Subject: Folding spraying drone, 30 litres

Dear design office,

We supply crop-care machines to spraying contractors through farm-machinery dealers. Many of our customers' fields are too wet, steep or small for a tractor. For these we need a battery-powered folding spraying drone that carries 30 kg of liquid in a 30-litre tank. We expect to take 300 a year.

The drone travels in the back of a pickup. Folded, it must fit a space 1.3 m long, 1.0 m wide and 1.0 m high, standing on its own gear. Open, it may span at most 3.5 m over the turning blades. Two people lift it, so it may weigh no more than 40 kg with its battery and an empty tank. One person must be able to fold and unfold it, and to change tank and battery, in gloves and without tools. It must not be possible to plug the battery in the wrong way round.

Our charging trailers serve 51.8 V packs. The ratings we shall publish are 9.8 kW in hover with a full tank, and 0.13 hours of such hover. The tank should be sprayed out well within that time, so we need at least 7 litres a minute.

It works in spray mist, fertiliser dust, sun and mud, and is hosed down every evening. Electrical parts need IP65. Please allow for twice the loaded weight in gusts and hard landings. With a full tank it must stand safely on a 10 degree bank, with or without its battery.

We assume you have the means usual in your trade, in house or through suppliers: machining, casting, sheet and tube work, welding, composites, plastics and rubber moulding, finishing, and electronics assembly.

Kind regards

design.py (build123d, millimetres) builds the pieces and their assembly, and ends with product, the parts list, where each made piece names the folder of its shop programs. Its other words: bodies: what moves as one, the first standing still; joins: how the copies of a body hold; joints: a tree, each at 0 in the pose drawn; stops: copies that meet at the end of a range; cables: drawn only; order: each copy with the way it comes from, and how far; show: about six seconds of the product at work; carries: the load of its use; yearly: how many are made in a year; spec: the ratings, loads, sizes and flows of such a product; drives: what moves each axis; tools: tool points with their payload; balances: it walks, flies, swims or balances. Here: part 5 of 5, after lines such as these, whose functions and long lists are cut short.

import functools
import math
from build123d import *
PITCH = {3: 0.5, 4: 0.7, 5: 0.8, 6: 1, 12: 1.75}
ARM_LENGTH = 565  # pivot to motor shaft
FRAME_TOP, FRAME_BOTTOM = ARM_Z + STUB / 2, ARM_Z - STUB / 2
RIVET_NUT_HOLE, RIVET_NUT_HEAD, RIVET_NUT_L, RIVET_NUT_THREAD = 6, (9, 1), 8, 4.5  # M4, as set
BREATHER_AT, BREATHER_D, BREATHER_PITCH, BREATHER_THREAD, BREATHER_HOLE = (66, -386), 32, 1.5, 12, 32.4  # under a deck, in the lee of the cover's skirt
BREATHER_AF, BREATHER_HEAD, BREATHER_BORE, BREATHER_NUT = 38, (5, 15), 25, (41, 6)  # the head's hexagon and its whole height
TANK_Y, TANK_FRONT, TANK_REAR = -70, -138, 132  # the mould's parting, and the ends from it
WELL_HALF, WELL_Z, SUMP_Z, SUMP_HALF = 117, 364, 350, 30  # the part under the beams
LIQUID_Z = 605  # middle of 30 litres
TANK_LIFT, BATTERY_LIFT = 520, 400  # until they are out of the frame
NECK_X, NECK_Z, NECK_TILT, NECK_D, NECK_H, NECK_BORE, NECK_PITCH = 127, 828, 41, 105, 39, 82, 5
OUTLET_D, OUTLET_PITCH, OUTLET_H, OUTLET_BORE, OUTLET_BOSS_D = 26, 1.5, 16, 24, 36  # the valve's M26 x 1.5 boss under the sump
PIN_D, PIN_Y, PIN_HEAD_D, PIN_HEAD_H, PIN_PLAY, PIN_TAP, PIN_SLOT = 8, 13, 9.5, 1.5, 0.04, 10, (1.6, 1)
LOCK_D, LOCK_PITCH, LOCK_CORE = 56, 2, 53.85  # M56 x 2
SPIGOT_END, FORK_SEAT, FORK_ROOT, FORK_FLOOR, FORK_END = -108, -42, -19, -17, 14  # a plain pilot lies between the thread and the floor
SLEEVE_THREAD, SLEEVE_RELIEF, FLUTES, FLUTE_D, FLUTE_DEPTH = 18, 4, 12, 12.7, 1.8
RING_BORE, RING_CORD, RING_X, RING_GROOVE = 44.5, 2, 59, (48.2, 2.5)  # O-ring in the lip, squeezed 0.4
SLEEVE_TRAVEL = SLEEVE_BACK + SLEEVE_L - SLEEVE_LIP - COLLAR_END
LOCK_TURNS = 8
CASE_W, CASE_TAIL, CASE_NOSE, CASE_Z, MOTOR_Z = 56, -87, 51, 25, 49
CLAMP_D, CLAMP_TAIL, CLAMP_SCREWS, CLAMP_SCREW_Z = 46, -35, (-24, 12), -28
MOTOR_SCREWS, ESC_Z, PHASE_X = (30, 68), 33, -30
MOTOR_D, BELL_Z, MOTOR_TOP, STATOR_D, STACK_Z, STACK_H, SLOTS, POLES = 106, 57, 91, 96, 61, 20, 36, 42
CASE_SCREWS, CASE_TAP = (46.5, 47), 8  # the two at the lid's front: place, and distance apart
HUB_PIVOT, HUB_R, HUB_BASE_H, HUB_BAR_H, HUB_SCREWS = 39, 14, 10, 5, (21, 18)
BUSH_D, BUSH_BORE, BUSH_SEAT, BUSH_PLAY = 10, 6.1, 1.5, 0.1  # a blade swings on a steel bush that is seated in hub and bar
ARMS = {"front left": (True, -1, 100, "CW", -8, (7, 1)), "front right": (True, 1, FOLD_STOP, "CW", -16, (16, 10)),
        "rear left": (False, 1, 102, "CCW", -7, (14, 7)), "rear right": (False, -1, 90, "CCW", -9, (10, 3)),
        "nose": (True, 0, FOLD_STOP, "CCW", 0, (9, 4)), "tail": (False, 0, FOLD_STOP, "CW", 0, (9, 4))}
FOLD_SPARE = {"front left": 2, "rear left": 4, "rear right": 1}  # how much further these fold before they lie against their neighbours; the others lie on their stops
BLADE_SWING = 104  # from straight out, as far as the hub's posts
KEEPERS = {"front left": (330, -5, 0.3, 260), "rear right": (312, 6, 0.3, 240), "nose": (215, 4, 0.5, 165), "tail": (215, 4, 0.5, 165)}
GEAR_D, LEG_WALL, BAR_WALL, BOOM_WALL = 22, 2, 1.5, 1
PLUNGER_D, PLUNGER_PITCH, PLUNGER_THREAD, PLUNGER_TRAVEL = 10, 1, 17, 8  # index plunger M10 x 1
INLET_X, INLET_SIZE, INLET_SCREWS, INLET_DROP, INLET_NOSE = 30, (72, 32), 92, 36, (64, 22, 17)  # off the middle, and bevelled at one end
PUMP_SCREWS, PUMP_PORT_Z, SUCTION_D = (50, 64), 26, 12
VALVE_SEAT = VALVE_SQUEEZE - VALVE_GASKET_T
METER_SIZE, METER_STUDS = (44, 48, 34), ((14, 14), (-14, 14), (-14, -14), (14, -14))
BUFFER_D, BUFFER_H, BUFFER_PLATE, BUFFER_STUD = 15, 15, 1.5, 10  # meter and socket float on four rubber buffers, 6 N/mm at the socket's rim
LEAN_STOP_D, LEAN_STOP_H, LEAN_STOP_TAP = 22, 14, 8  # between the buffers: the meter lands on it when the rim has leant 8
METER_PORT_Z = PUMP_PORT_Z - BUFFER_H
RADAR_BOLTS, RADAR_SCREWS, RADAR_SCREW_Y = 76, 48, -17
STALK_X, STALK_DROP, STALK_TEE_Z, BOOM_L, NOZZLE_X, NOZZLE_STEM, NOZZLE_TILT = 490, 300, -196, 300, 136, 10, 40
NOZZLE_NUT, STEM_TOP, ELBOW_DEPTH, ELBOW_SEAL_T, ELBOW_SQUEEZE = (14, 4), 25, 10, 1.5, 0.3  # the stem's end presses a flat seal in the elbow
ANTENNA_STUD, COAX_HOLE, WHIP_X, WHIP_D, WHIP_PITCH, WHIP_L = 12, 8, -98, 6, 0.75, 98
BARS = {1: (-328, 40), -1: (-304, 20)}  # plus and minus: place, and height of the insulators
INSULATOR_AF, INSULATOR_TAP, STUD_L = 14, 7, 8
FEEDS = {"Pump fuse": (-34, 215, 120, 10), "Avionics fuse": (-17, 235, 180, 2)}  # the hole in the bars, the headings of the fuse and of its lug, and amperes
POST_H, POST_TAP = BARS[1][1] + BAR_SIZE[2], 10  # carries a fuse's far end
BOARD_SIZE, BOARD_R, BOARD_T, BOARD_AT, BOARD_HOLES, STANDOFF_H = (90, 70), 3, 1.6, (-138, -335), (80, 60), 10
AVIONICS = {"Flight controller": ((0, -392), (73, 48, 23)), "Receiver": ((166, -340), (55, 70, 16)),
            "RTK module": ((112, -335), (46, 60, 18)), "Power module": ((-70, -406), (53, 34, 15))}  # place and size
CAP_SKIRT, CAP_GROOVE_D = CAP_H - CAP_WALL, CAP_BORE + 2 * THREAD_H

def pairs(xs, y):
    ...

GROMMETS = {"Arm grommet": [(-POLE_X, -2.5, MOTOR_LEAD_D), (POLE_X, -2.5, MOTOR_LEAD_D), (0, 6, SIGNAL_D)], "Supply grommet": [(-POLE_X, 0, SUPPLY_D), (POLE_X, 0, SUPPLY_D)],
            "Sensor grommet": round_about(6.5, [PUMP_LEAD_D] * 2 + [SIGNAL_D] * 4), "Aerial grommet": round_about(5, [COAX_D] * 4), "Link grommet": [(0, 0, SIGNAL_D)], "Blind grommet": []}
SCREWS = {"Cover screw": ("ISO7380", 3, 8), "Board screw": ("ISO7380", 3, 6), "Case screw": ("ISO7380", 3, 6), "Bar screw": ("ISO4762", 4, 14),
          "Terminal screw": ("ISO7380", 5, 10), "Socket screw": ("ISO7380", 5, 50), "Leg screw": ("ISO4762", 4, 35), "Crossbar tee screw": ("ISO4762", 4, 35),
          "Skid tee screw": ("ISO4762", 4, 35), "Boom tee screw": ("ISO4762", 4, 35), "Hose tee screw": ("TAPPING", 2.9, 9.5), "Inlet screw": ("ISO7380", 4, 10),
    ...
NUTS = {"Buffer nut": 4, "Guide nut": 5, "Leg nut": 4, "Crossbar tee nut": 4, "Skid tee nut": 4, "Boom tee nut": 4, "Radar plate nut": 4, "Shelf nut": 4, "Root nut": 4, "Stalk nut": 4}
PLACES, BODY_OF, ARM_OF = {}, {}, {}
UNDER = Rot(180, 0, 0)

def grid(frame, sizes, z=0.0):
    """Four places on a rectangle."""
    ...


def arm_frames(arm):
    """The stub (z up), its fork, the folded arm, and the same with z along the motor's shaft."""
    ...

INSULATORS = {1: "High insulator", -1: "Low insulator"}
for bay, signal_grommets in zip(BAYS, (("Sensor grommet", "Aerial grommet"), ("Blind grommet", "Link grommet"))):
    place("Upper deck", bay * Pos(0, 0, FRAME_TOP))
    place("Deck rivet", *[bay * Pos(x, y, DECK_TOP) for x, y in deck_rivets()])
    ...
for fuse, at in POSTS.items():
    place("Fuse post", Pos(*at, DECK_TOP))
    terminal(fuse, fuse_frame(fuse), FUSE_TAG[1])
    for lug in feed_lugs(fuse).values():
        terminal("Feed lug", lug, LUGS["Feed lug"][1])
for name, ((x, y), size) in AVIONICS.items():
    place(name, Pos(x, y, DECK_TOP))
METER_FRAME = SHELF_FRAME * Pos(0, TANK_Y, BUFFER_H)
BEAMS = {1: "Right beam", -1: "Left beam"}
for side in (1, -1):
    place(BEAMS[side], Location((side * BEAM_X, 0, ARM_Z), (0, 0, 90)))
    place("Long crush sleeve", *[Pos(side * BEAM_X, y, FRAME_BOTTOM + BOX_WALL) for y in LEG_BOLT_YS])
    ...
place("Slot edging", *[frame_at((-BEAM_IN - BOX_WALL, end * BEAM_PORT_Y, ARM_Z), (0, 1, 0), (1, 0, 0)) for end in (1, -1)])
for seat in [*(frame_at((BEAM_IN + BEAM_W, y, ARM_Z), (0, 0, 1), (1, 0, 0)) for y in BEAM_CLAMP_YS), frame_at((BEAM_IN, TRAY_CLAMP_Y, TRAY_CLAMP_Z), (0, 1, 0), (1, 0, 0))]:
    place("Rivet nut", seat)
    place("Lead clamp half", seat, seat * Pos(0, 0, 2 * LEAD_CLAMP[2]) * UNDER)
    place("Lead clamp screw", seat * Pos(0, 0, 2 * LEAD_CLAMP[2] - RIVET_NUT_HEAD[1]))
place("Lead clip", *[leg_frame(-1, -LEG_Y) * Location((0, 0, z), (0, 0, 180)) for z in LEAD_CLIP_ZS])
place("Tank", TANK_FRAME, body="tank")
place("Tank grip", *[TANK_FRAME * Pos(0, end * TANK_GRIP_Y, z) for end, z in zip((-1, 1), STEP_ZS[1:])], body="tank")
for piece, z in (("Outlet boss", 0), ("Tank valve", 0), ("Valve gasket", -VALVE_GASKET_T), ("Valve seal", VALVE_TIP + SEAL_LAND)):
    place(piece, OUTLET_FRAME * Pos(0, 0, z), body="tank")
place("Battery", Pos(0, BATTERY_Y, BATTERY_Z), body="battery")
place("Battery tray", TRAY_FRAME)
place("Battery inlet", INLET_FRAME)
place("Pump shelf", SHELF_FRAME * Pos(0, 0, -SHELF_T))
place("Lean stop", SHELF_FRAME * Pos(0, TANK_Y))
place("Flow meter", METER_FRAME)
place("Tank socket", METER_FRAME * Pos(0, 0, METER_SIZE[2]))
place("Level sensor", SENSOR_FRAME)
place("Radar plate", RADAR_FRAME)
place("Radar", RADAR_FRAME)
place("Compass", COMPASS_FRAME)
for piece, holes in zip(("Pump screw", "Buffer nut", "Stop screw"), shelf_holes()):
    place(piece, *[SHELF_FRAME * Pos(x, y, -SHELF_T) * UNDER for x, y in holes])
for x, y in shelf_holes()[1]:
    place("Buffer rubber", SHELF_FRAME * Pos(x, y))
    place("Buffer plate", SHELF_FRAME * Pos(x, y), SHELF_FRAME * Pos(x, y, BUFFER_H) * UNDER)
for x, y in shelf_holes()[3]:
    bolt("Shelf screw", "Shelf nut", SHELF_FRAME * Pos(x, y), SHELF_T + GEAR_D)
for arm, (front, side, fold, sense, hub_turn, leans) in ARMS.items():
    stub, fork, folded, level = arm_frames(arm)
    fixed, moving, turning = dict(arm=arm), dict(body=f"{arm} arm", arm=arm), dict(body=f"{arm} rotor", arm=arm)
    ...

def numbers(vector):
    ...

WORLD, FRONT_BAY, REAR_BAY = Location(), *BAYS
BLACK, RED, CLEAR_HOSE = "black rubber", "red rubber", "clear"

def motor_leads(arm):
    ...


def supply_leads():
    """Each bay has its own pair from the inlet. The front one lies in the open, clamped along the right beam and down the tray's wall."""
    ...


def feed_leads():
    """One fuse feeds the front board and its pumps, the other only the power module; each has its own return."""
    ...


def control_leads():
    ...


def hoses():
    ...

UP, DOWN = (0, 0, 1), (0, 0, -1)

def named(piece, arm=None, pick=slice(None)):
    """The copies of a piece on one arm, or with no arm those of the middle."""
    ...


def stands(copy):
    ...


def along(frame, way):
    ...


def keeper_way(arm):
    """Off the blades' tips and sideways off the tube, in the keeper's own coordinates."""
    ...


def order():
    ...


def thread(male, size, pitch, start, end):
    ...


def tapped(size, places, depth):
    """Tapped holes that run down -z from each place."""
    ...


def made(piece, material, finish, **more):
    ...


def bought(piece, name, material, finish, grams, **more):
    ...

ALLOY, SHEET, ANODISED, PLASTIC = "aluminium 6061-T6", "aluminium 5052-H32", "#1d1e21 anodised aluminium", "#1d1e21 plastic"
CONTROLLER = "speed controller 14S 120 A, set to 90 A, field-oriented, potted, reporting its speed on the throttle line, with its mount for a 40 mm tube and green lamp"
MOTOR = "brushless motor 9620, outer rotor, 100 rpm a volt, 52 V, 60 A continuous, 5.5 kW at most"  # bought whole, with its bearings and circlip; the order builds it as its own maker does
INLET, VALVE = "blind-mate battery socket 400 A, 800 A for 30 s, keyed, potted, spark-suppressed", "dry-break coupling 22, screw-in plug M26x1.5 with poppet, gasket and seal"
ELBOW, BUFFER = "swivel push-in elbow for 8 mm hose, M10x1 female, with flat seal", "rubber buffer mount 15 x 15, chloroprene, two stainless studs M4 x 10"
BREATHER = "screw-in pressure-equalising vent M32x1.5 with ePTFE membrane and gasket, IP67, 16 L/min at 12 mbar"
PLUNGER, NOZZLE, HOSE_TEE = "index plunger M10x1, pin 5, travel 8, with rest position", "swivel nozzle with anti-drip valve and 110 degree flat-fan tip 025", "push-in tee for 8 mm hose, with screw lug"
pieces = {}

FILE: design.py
for entry in [
    *(made(piece, ALLOY, "#1d1e21 paint") for piece in ("Right beam", "Left beam", "Front stub", "Rear stub", "Nose stub")),
    *(made(piece, ALLOY, ANODISED) for piece in ("Arm root", "Pivot spacer", "Guide", "Key guide", "Leg socket", "Leg", "Skid", "Antenna base", "Stalk hanger", "Nozzle stalk", "Nozzle boom")),
    *(made(piece, SHEET, ANODISED) for piece in ("Upper deck", "Battery tray", "Pump shelf", "Radar plate")),
    *(made(f"{name} tee half", "PA6-GF30", PLASTIC) for name in ("Crossbar", "Skid", "Boom")),
    *(made(f"{size} crush sleeve", ALLOY, "aluminium") for size in ("Long", "Short")),
    made("Crossbar", "aluminium 6061-T4", ANODISED),
    made("Hinge fork", ALLOY, ANODISED, threads=[thread(True, LOCK_D, LOCK_PITCH, (FORK_ROOT, 0, 0), (FORK_SEAT, 0, 0))]),
    made("Lock sleeve", ALLOY, ANODISED, threads=[thread(False, LOCK_D, LOCK_PITCH, (0, 0, 0), (SLEEVE_THREAD, 0, 0))]),
    made("Pivot pin", "stainless steel 303", "stainless steel"),
    made("Brake plate", "stainless steel 304", "stainless steel"),
    made("Cover", "ASA", "#f07d1e plastic"),
    *(made(piece, "HDPE", "#dfe1e8 plastic") for piece in ("Tank", "Tank foot", "Tank grip")),
    made("Bus bar", "copper", "tin"),
    made("Filler cap", "PP", PLASTIC),
    *(made(piece, "rubber EPDM", BLACK) for piece in ("Seat pad", "Skid foot", "Hose clip", "Lead clip", "Fork liner")),
    made("Cap gasket", "foam", "black foam"),  # closed-cell EPDM
    made("Blade keeper", "foam", "#2c2f35 foam"),
    made("Distribution board", "FR4", "green"),
    bought("Arm tube", "carbon-fibre tube 40 x 37 x 550, cut and drilled", "carbon fibre", "#17181a plastic", 155),
    bought("Controller case", CONTROLLER, "aluminium", ANODISED, 340, threads=[*tapped(4, [Location((x, 0.8, CLAMP_SCREW_Z), (90, 0, 0)) for x in CLAMP_SCREWS], 6.2),
                                                                               *tapped(3, [Pos(x, y, MOTOR_Z - 4) for x, y in pairs(CASE_SCREWS[:1], CASE_SCREWS[1] / 2)], CASE_TAP)]),
    bought("Controller board", CONTROLLER, "FR4", "green", 90),
    bought("Arm lamp", CONTROLLER, "PC", "#20e040 plastic", 20),
    bought("Motor stator", MOTOR, "steel", ANODISED, 340, threads=tapped(4, [at * UNDER for at in grid(WORLD, MOTOR_SCREWS, MOTOR_Z)], BELL_Z - 1 - MOTOR_Z)),
    bought("Motor winding", MOTOR, "copper", "copper", 180),
    bought("Motor rotor", MOTOR, "aluminium", ANODISED, 190, threads=tapped(4, grid(WORLD, HUB_SCREWS, MOTOR_TOP), 8)),
    bought("Motor magnets", MOTOR, "steel", "nickel", 170),
    bought("Circlip", "shaft circlip DIN 471 15 x 1, groove 14.3 x 1.1", "spring steel", "blackened spring steel", 0.7, flexible=True),
    {f"Bearing {ring} ring": {"bought": "BEARING 6902"} for ring in ("inner", "outer")},
    bought("Propeller hub", "adapter for a 36 inch folding propeller: base", "aluminium 7075-T6", ANODISED, 85,
           threads=tapped(6, [Pos(0, end * HUB_PIVOT, MOTOR_TOP + HUB_BASE_H - BUSH_SEAT) for end in (1, -1)], HUB_BASE_H - BUSH_SEAT)),
    bought("Propeller bar", "adapter for a 36 inch folding propeller: top bar", "aluminium 7075-T6", ANODISED, 25),
    bought("Blade bush", "ground steel bush 10 x 6.1 x 15, hardened, for a folding propeller", "stainless steel 420", "stainless steel", 5.7),
    *(bought(f"Blade {sense}", f"folding propeller blade 36 x 19, {sense}", "carbon-filled nylon", "#4b5258 plastic", 115) for sense in ("CW", "CCW")),
    bought("Blade washer", "PTFE friction washer 10 x 26 x 0.5", "PTFE", "white plastic", 0.5),
    bought("Blade pad", "silicone washer 16 x 24 x 1.5, 70 Shore A", "silicone", BLACK, 0.45),
    bought("Pivot washer", "phenolic friction washer 8 x 18 x 0.5", "phenolic laminate", PLASTIC, 0.14),
    bought("Disc spring", "disc spring DIN 2093, 18 x 8.2 x 1, 1.5 high, 1500 N, zinc flake coated", "spring steel 51CrV4", "zinc steel", 1.6),
    bought("Strong disc spring", "disc spring 18 x 8.2 x 1.25, 1.65 high, 2500 N, zinc flake coated", "spring steel 51CrV4", "zinc steel", 2),
    bought("Root bush", "nylon cable bush for an 18 mm hole, bore 15, with flange and rounded lips", "PA6", PLASTIC, 1.4),
    {"Sleeve ring": {"bought": f"ORING {RING_BORE}x{RING_CORD}"}, "Cover nut": {"bought": "CLINCH M3"}, "Standoff": {"bought": f"STANDOFF M3x{STANDOFF_H}"}, "Bar stud": {"bought": f"STUD M4x{STUD_L}"},
     "Post stud": {"bought": f"STUD M5x{STUD_L}"}},
    bought("Rivet nut", "blind rivet nut M4, flat head, sheet 0.5-3, steel", "zinc steel", "zinc steel", 1.4, set=True, threads=tapped(4, [Pos(0, 0, RIVET_NUT_THREAD - RIVET_NUT_L)], RIVET_NUT_THREAD)),
    bought("Lead clamp half", "half of a twin cable clamp for two 8.5 mm leads, ribbed", "PP", PLASTIC, 3.5),
    bought("Breather", BREATHER, "PA6", PLASTIC, 13, threads=[thread(True, BREATHER_D, BREATHER_PITCH, (0, 0, 0), (0, 0, BREATHER_THREAD))]),
    bought("Breather membrane", BREATHER, "PTFE", "white plastic", 0.1),
    bought("Breather gasket", BREATHER, "rubber EPDM", BLACK, 0.6),
    bought("Breather nut", "plastic lock nut M32x1.5, hexagon 41, 6 thick", "PA6", PLASTIC, 4.5, threads=[thread(False, BREATHER_D, BREATHER_PITCH, (0, 0, 0), (0, 0, BREATHER_NUT[1]))]),
    *(bought(piece, "blind rivet 4 x 9.5, dome, closed end, aluminium, grip 3.5 to 5", "aluminium AlMg3.5", "black", 0.7, set=True) for piece in ("Deck rivet", "Mount rivet")),
    bought("Bay seal", "self-adhesive sealing strip, P-section 14 x 9, hollow, 1150 long", "rubber EPDM", BLACK, 45, flexible=True),
    bought("Slot edging", "rubber edge strip, U-section for a 2 mm wall, 130 long", "rubber EPDM", BLACK, 2, flexible=True),
    bought("Battery", "lithium battery pack 14S 51.8 V 28 Ah, 280 A, 560 A for 10 s, with protection, thermistor, fuse and switch", "ABS", "#2a2c30 plastic", 10100),
    bought("Inlet contact", INLET, "copper", "gold", 80),
    bought("Battery inlet", INLET, "PA6-GF30", PLASTIC, 130, threads=tapped(4, [Pos(side * INLET_SCREWS / 2, 0) for side in (1, -1)], 8)),
    bought("Pump", "brushless diaphragm pump 52 V 60 W, 5 L/min, 3.5 bar, with its driver and hose unions", "PP", PLASTIC, 388, threads=tapped(4, [at * UNDER for at in grid(WORLD, PUMP_SCREWS)], 6)),
    bought("Flow meter", "two-channel flow meter 0.3 to 10 L/min, 12 V, CAN", "PP", PLASTIC, 110,
           threads=[*tapped(4, [Pos(*at) * UNDER for at in METER_STUDS], BUFFER_STUD + 2), thread(False, 20, 1.5, (0, 0, METER_SIZE[2]), (0, 0, METER_SIZE[2] - 12))]),
    bought("Tank socket", "dry-break coupling 22, socket with funnel, seal and suction filter", "PP", PLASTIC, 48,
           threads=[thread(True, 20, 1.5, (0, 0, 0), (0, 0, -10)), thread(False, 10, 1, (0, -22, 9), (0, -13, 9))]),
    bought("Buffer plate", BUFFER, "stainless steel", "stainless steel", 2.9, threads=[thread(True, 4, PITCH[4], (0, 0, 0), (0, 0, -BUFFER_STUD))]),
    bought("Buffer rubber", BUFFER, "rubber CR", BLACK, 2.6),
    bought("Lean stop", "round plastic foot 22 x 14, with an M4 insert", "PA6", PLASTIC, 7, threads=tapped(4, [UNDER], LEAN_STOP_TAP)),
    bought("Outlet boss", "spin-weld tank fitting M26x1.5 female", "HDPE", "#dfe1e8 plastic", 10, threads=[thread(False, OUTLET_D, OUTLET_PITCH, (0, 0, 0), (0, 0, OUTLET_H))]),
    bought("Tank valve", VALVE, "PP", PLASTIC, 25, threads=[thread(True, OUTLET_D, OUTLET_PITCH, (0, 0, VALVE_SEAT), (0, 0, OUTLET_H - 4))]),
    bought("Valve gasket", VALVE, "rubber FKM", BLACK, 1.8),
    bought("Valve seal", VALVE, "rubber FKM", BLACK, 0.6),
    bought("Level sensor", "liquid level sensor M10x1, 12 V, switching output", "PP", PLASTIC, 12, threads=[thread(True, 10, 1, (0, 0, 0), (0, 0, -8))]),
    bought("Vent valve", "umbrella vent valve 16", "silicone", BLACK, 0.2),
    bought("Hose tee", HOSE_TEE, "acetal (POM)", PLASTIC, 8),
    bought("Tee collet", HOSE_TEE, "acetal (POM)", "#1f3fd0 plastic", 0.4),
    bought("Nozzle body", NOZZLE, "acetal (POM)", PLASTIC, 36, threads=[thread(True, NOZZLE_STEM, 1, (0, 0, STEM_TOP), (0, 0, GEAR_D / 2 - 2))]),
    bought("Nozzle tip", NOZZLE, "acetal (POM)", "#e8b81c plastic", 6),
    bought("Nozzle nut", "plastic lock nut M10x1, hexagon 14, 4 thick", "acetal (POM)", PLASTIC, 0.5, threads=[thread(False, NOZZLE_STEM, 1, (0, 0, 0), (0, 0, NOZZLE_NUT[1]))]),
    bought("Nozzle elbow", ELBOW, "acetal (POM)", PLASTIC, 6, threads=[thread(False, NOZZLE_STEM, 1, (0, 0, 0), (0, 0, ELBOW_DEPTH))]),
    bought("Elbow seal", ELBOW, "rubber FKM", BLACK, 0.2),
    bought("Boom plug", "soft end plug for a 22 x 1 tube", "TPE", BLACK, 2),
    bought("Radar", "terrain radar 24 GHz, 12 V 2 W, CAN", "PC", "#3a3c40 plastic", 95, threads=tapped(3, [Pos(side * RADAR_SCREWS / 2, RADAR_SCREW_Y) for side in (1, -1)], 8)),
    bought("Compass", "remote compass, potted, 12 V 0.3 W, CAN, with saddle for a 22 mm tube", "PC", PLASTIC, 30),
    bought("RTK antenna", "helical RTK antenna, M12 stud", "PC", PLASTIC, 25, threads=[thread(True, ANTENNA_STUD, PITCH[ANTENNA_STUD], (0, 0, 0), (0, 0, -10))]),
    bought("Whip aerial", "whip aerial 2.4 GHz, M6x0.75 stud", "PC", PLASTIC, 9, threads=[thread(True, WHIP_D, WHIP_PITCH, (0, 0, 0), (0, 0, -7))]),
    bought("Flight controller", "spraying flight controller with two IMUs, barometer, eight pulse-width outputs that read back the rotors' speeds, two CAN ports and a blocked-rotor check before the start, 12 V 5 W", "aluminium", ANODISED, 85),
    bought("Receiver", "radio and data link receiver 2.4 GHz, 12 V 4 W", "aluminium", ANODISED, 75),
    bought("RTK module", "two-antenna RTK receiver, 12 V 3 W", "aluminium", ANODISED, 65),
    bought("Power module", "power module 20 to 120 V in, 12 V 3 A out, with voltage sense", "aluminium", ANODISED, 40),
    *(bought(piece, f"tubular cable lug M5, {area} mm2, with heat-shrunk sleeve", "copper", "tin", grams) for piece, area, grams in (("Cable lug", 25, 7), ("Motor lug", 8, 3), ("Feed lug", 1.5, 0.8))),
    *(bought(piece, f"stand-off insulator M4, hexagon {INSULATOR_AF}, {BARS[pole][1]} high, 500 V", "PBT-GF30", "red plastic", BARS[pole][1] / 3,
             threads=tapped(4, [UNDER, Pos(0, 0, BARS[pole][1])], INSULATOR_TAP)) for pole, piece in INSULATORS.items()),
    bought("Fuse post", f"stand-off insulator M5, hexagon {INSULATOR_AF}, {POST_H} high, 500 V", "PBT-GF30", "red plastic", POST_H / 3, threads=tapped(5, [UNDER, Pos(0, 0, POST_H)], POST_TAP)),
    *(bought(fuse, f"cartridge fuse 10 x 38 with bolt tags, {amperes} A, 1000 V DC, breaks 20 kA", "ceramic with tinned copper caps and tags", "tin", 11) for fuse, (*_, amperes) in FEEDS.items()),
    bought("Grommet", "rubber grommet for a 20 mm hole, 20 x 15, 2 mm panel", "rubber EPDM", BLACK, 2, flexible=True),
    *(bought(piece, "sealing grommet for a 25 mm hole, 2 mm panel, " + (f"slit, for leads of {', '.join(str(hole[2]) for hole in holes)} mm" if holes else "blind"), "rubber EPDM", BLACK, 4, flexible=True)
      for piece, holes in GROMMETS.items()),
    bought("Latch body", PLUNGER, "stainless steel", "stainless steel", 10, threads=[thread(True, PLUNGER_D, PLUNGER_PITCH, (0, 0, -1), (0, 0, -PLUNGER_THREAD))]),
    bought("Latch pin", PLUNGER, "steel pin, blackened, with a pa6 knob", "black", 10),
    {"Latch nut": {"bought": "ISO4035 M10x1"}},
    {piece: {"bought": f"{standard} {'' if standard == 'TAPPING' else 'M'}{size}x{length}", "finish": "zinc steel" if piece == "Blade screw" else "stainless steel"}  # the blades' are of class 10.9
     for piece, (standard, size, length) in SCREWS.items()},
    {piece: {"bought": f"ISO10511 M{size}", "finish": "stainless steel"} for piece, size in NUTS.items()},
]:
    pieces.update(entry)


def joined(piece, other, how, arm=None):
    """Each copy of a piece is joined to the nearest copy of the other."""
    middle = lambda copy: stands(copy).position
    return [[copy, min(named(other, arm), key=lambda near: (middle(near) - middle(copy)).length), how] for copy in named(piece, arm)]


def in_its_deck(piece):
    return [[copy, f"Upper deck-{1 + (stands(copy).position.Y > 0)}", "press"] for copy in named(piece)]


joins = [*(join for piece in ("Cover nut", "Standoff", "Bar stud", "Post stud", *GROMMETS) for join in in_its_deck(piece)),
         *([nut, "Battery tray-1" if stands(nut).position.Z < FRAME_BOTTOM else "Right beam-1", "crimp"] for nut in named("Rivet nut")),
         *([seal, deck, "glue"] for seal, deck in zip(named("Bay seal"), named("Upper deck"))), *joined("Lead clip", "Leg", "press"), *joined("Breather membrane", "Breather", "weld"),
         *joined("Skid foot", "Skid", "press"), *joined("Leg", "Leg socket", "glue"), *joined("Cap gasket", "Filler cap", "press"), *joined("Outlet boss", "Tank", "weld"), *joined("Tank foot", "Tank", "weld"), *joined("Tank grip", "Tank", "weld"),
         *(join for module in AVIONICS for join in joined(module, "Upper deck", "glue")),
         *([pad, "Battery tray-1" if stands(pad).position.Z < FRAME_BOTTOM else f"{BEAMS[math.copysign(1, stands(pad).position.X)]}-1", "glue"] for pad in named("Seat pad"))]
joints, stops, drives = [], [], []
OUTER_OF = {"front right": "rear right", "rear left": "front left"}
OPEN = {f"{arm} fold": -ARMS[arm][2] for arm in ARMS}
LOCKED = {f"{arm} lock.slide": -SLEEVE_TRAVEL for arm in ARMS}
SPREAD = {f"{arm} blade {k}": hub_turn + lean + 90 * (3 - 2 * k) for arm, (*_, hub_turn, leans) in ARMS.items() for k, lean in enumerate(leans, 1)}


def joint(name, kind, parent, child, frame, way=UP, **more):
    joints.append({"name": name, "type": kind, "on": parent, "moves": child, "at": numbers(frame.position), "axis": along(frame, way), **more})


for arm, (front, side, fold, sense, hub_turn, leans) in ARMS.items():
    stub, fork, folded, level = arm_frames(arm)
    one = lambda piece, k=0: named(piece, arm)[k]
    for piece, other, how in (("Arm tube", "Arm root", "glue"), ("Controller case", "Arm tube", "clamp"), ("Stalk hanger", "Arm tube", "clamp"), ("Hose clip", "Arm tube", "press"),
                              ("Controller board", "Controller case", "glue"), ("Arm lamp", "Controller case", "glue"),
                              ("Nozzle stalk", "Stalk hanger", "glue"), ("Boom plug", "Nozzle boom", "press"), ("Bearing outer ring", "Motor stator", "press"), ("Bearing inner ring", "Motor rotor", "press"),
                              ("Pivot washer", "Arm root", "glue"), ("Pivot spacer", "Arm root", "glue"), ("Root bush", "Arm root", "glue"), ("Fork liner", "Hinge fork", "press")):
        joins += joined(piece, other, how, arm)
    own_stub = one(("Front stub" if front else "Rear stub") if side else "Nose stub")
    joins.append([one("Hinge fork"), own_stub, "glue"])
    if side:
        joins += [[own_stub, other, "weld"] for other in (*named("Nose stub", "nose" if front else "tail"), f"{BEAMS[side if front else -side]}-1")]
    first = {f"{OUTER_OF[arm]} fold": OPEN[f"{OUTER_OF[arm]} fold"]} if arm in OUTER_OF else {}
    opened = {**first, f"{arm} fold": -fold}
    joint(f"{arm} fold", "hinge", "frame", f"{arm} arm", fork * Pos(0, PIN_Y), range=[-fold, FOLD_SPARE.get(arm, 0)], after=first, holds_by=[one("Pivot washer"), one("Brake plate")])
    joint(f"{arm} lock", "turn-slide", f"{arm} arm", f"{arm} sleeve", folded, (1, 0, 0), range=[-SLEEVE_TRAVEL, 0], after=opened, holds_by=[one("Sleeve ring"), one("Arm root")])
    joint(f"{arm} rotor", "hinge", f"{arm} arm", f"{arm} rotor", level * Pos(ARM_LENGTH, 0), after=opened)
    stops += [{"joint": f"{arm} fold", "at": end, "between": [one("Arm root"), one("Hinge fork")]} for end in ([-fold] if arm in FOLD_SPARE else [-fold, 0])]
    # 100 rpm a volt is 0.095 N m an ampere: 5.6 N m at 59 A, against 4.8 in hover with a full tank
    drives.append({"joint": f"{arm} rotor", "by": [one("Motor stator"), one("Motor rotor")], "rated": 5.6, "peak": 10, "speed": 26400, "brake": False})
    for k in (1, 2):
        blade, straight = one(f"Blade {sense}", k - 1), SPREAD[f"{arm} blade {k}"]
        joint(f"{arm} blade {k}", "hinge", f"{arm} rotor", f"{arm} blade {k}", stands(blade), range=sorted([0, straight + math.copysign(BLADE_SWING, straight)]), after=opened, holds_by=[one("Blade washer", 2 * k - 1), blade])
    if arm in KEEPERS:
        joint(f"{arm} keeper", "slide", f"{arm} arm", f"{arm} keeper", stands(one("Blade keeper")), keeper_way(arm), range=[0, KEEPERS[arm][3]], loose=True)

for pin in named("Latch pin"):
    joint(BODY_OF[pin], "slide", "frame", BODY_OF[pin], stands(pin), range=[0, PLUNGER_TRAVEL])
for load, lift in (("tank", TANK_LIFT), ("battery", BATTERY_LIFT)):
    joint(load, "slide", "frame", load, stands(f"{load.title()}-1"), range=[0, lift], comes_out=True, holds_by="hand", after={f"{load} latch {hand}": PLUNGER_TRAVEL for hand in ("right", "left")})
for cap in named("Filler cap"):
    joint(BODY_OF[cap], "screw", "tank", BODY_OF[cap], stands(cap), range=[0, 360 * CAP_SKIRT / NECK_PITCH], pitch=NECK_PITCH, comes_out=True)

bodies = {"frame": []}
for copy, body in BODY_OF.items():
    bodies.setdefault(body, []).append(copy)

product = {
    "name": "Folding 30-litre spraying hexacopter",
    "yearly": 300,
    "pieces": pieces,
    "bodies": bodies,
    "joins": joins,
    "joints": joints,
    "stops": stops,
    "drives": drives,
    "tools": [{"on": "Tank-1", "at": [0, TANK_Y, LIQUID_Z], "payload_kg": 30}],
    "carries": [{"on": ["Tank-1"], "newtons": 300}],
    "balances": True,
    # Battery rail, 51.8 V, 190 A in hover and 540 A at most: pack (switch, fuse, protection; 560 A for 10 s), keyed inlet (800 A), and a 25 mm2 pair to the bus bars of each bay (95 A, 270 A at most).
    #   Each pair of bars (96 mm2) feeds three speed controllers through bolted lugs and 8 mm2 leads (32 A in hover, limited to 90 A); each controller drives its motor by a three-core lead, and its lamp.
    #   Two fuses that break 20 kA are bolted straight to the front plus bar, so no thin lead is unfused. That of 2 A feeds only the power module (0.4 A), which bears 120 V.
    #   That of 10 A feeds the front board, whose diode clamps the rail at 97 V, and through a 3.15 A fuse each (they break 1500 A; a short at a pump draws 450) both pumps (1.2 A each, drivers built in).
    #   The rear board has no supply: it only passes on the throttle lines, and its other sockets are spare.
    # 12 V rail, 1.5 A: power module, flight controller; from there receiver, RTK module and, through a 0.5 A resetting fuse each on the front board, radar with flow meter, compass, and level sensor.
    # Throttle: each speed controller and each pump has its own pulse-width line from the flight controller, through its bay's board. The pack's switch cuts every drive.
    #   The speed controllers answer on their lines with the rotors' speeds: before a start the flight controller turns each rotor slowly, and refuses if one is blocked.
    # Sensors: CAN 1 to the compass; CAN 2 to the radar and on to the flow meter, each ended at its last unit; the level sensor switches an input of its own.
    "cables": [*(cable for arm in ARMS for cable in motor_leads(arm)), *supply_leads(), *feed_leads(), *control_leads(), *hoses()],
    "order": order(),
    "show": [{"move": {f"{arm} keeper": travel for arm, (*_, travel) in KEEPERS.items()}, "seconds": 0.6},
             {"move": {name: angle for name, angle in OPEN.items() if name[:-5] not in OUTER_OF}, "seconds": 1.2},
             {"move": {name: angle for name, angle in OPEN.items() if name[:-5] in OUTER_OF}, "seconds": 1},
             {"move": {**{name: end + LOCK_TURNS * LOCK_PITCH for name, end in LOCKED.items()}, **SPREAD}, "seconds": 0.8},
             {"move": {**LOCKED, **{f"{arm} lock.turn": -360 * LOCK_TURNS for arm in ARMS}}, "seconds": 1},
             {"move": {f"{arm} rotor": 1080 if ARMS[arm][3] == "CCW" else -1080 for arm in ARMS}, "seconds": 2, "steady": True}],

    # IP65: bars, boards and modules stand on the decks, under covers that close on the bay seals; leads pass in sealing grommets; rivets and screws are set in sealant; what lies outside is potted
    # Each 5-litre bay breathes through a membrane vent, so the barometer follows the outside air within a quarter of a second
    "spec": {"grams": 36300, "volts": 51.8, "watts": 9800, "ip": 65, "run_hours": 0.13, "size": [None, 1145, 905],
             "flows": [{"of": "water", "bar": 0.1, "in": [0, TANK_Y, SUMP_Z - OUTLET_H], "out": numbers((METER_FRAME * Pos(*barb_end, METER_PORT_Z)).position), "bore": 7}
                       for barb_end in ((0, METER_SIZE[1] / 2 + 12), (-METER_SIZE[0] / 2 - 12, 0))]},
}
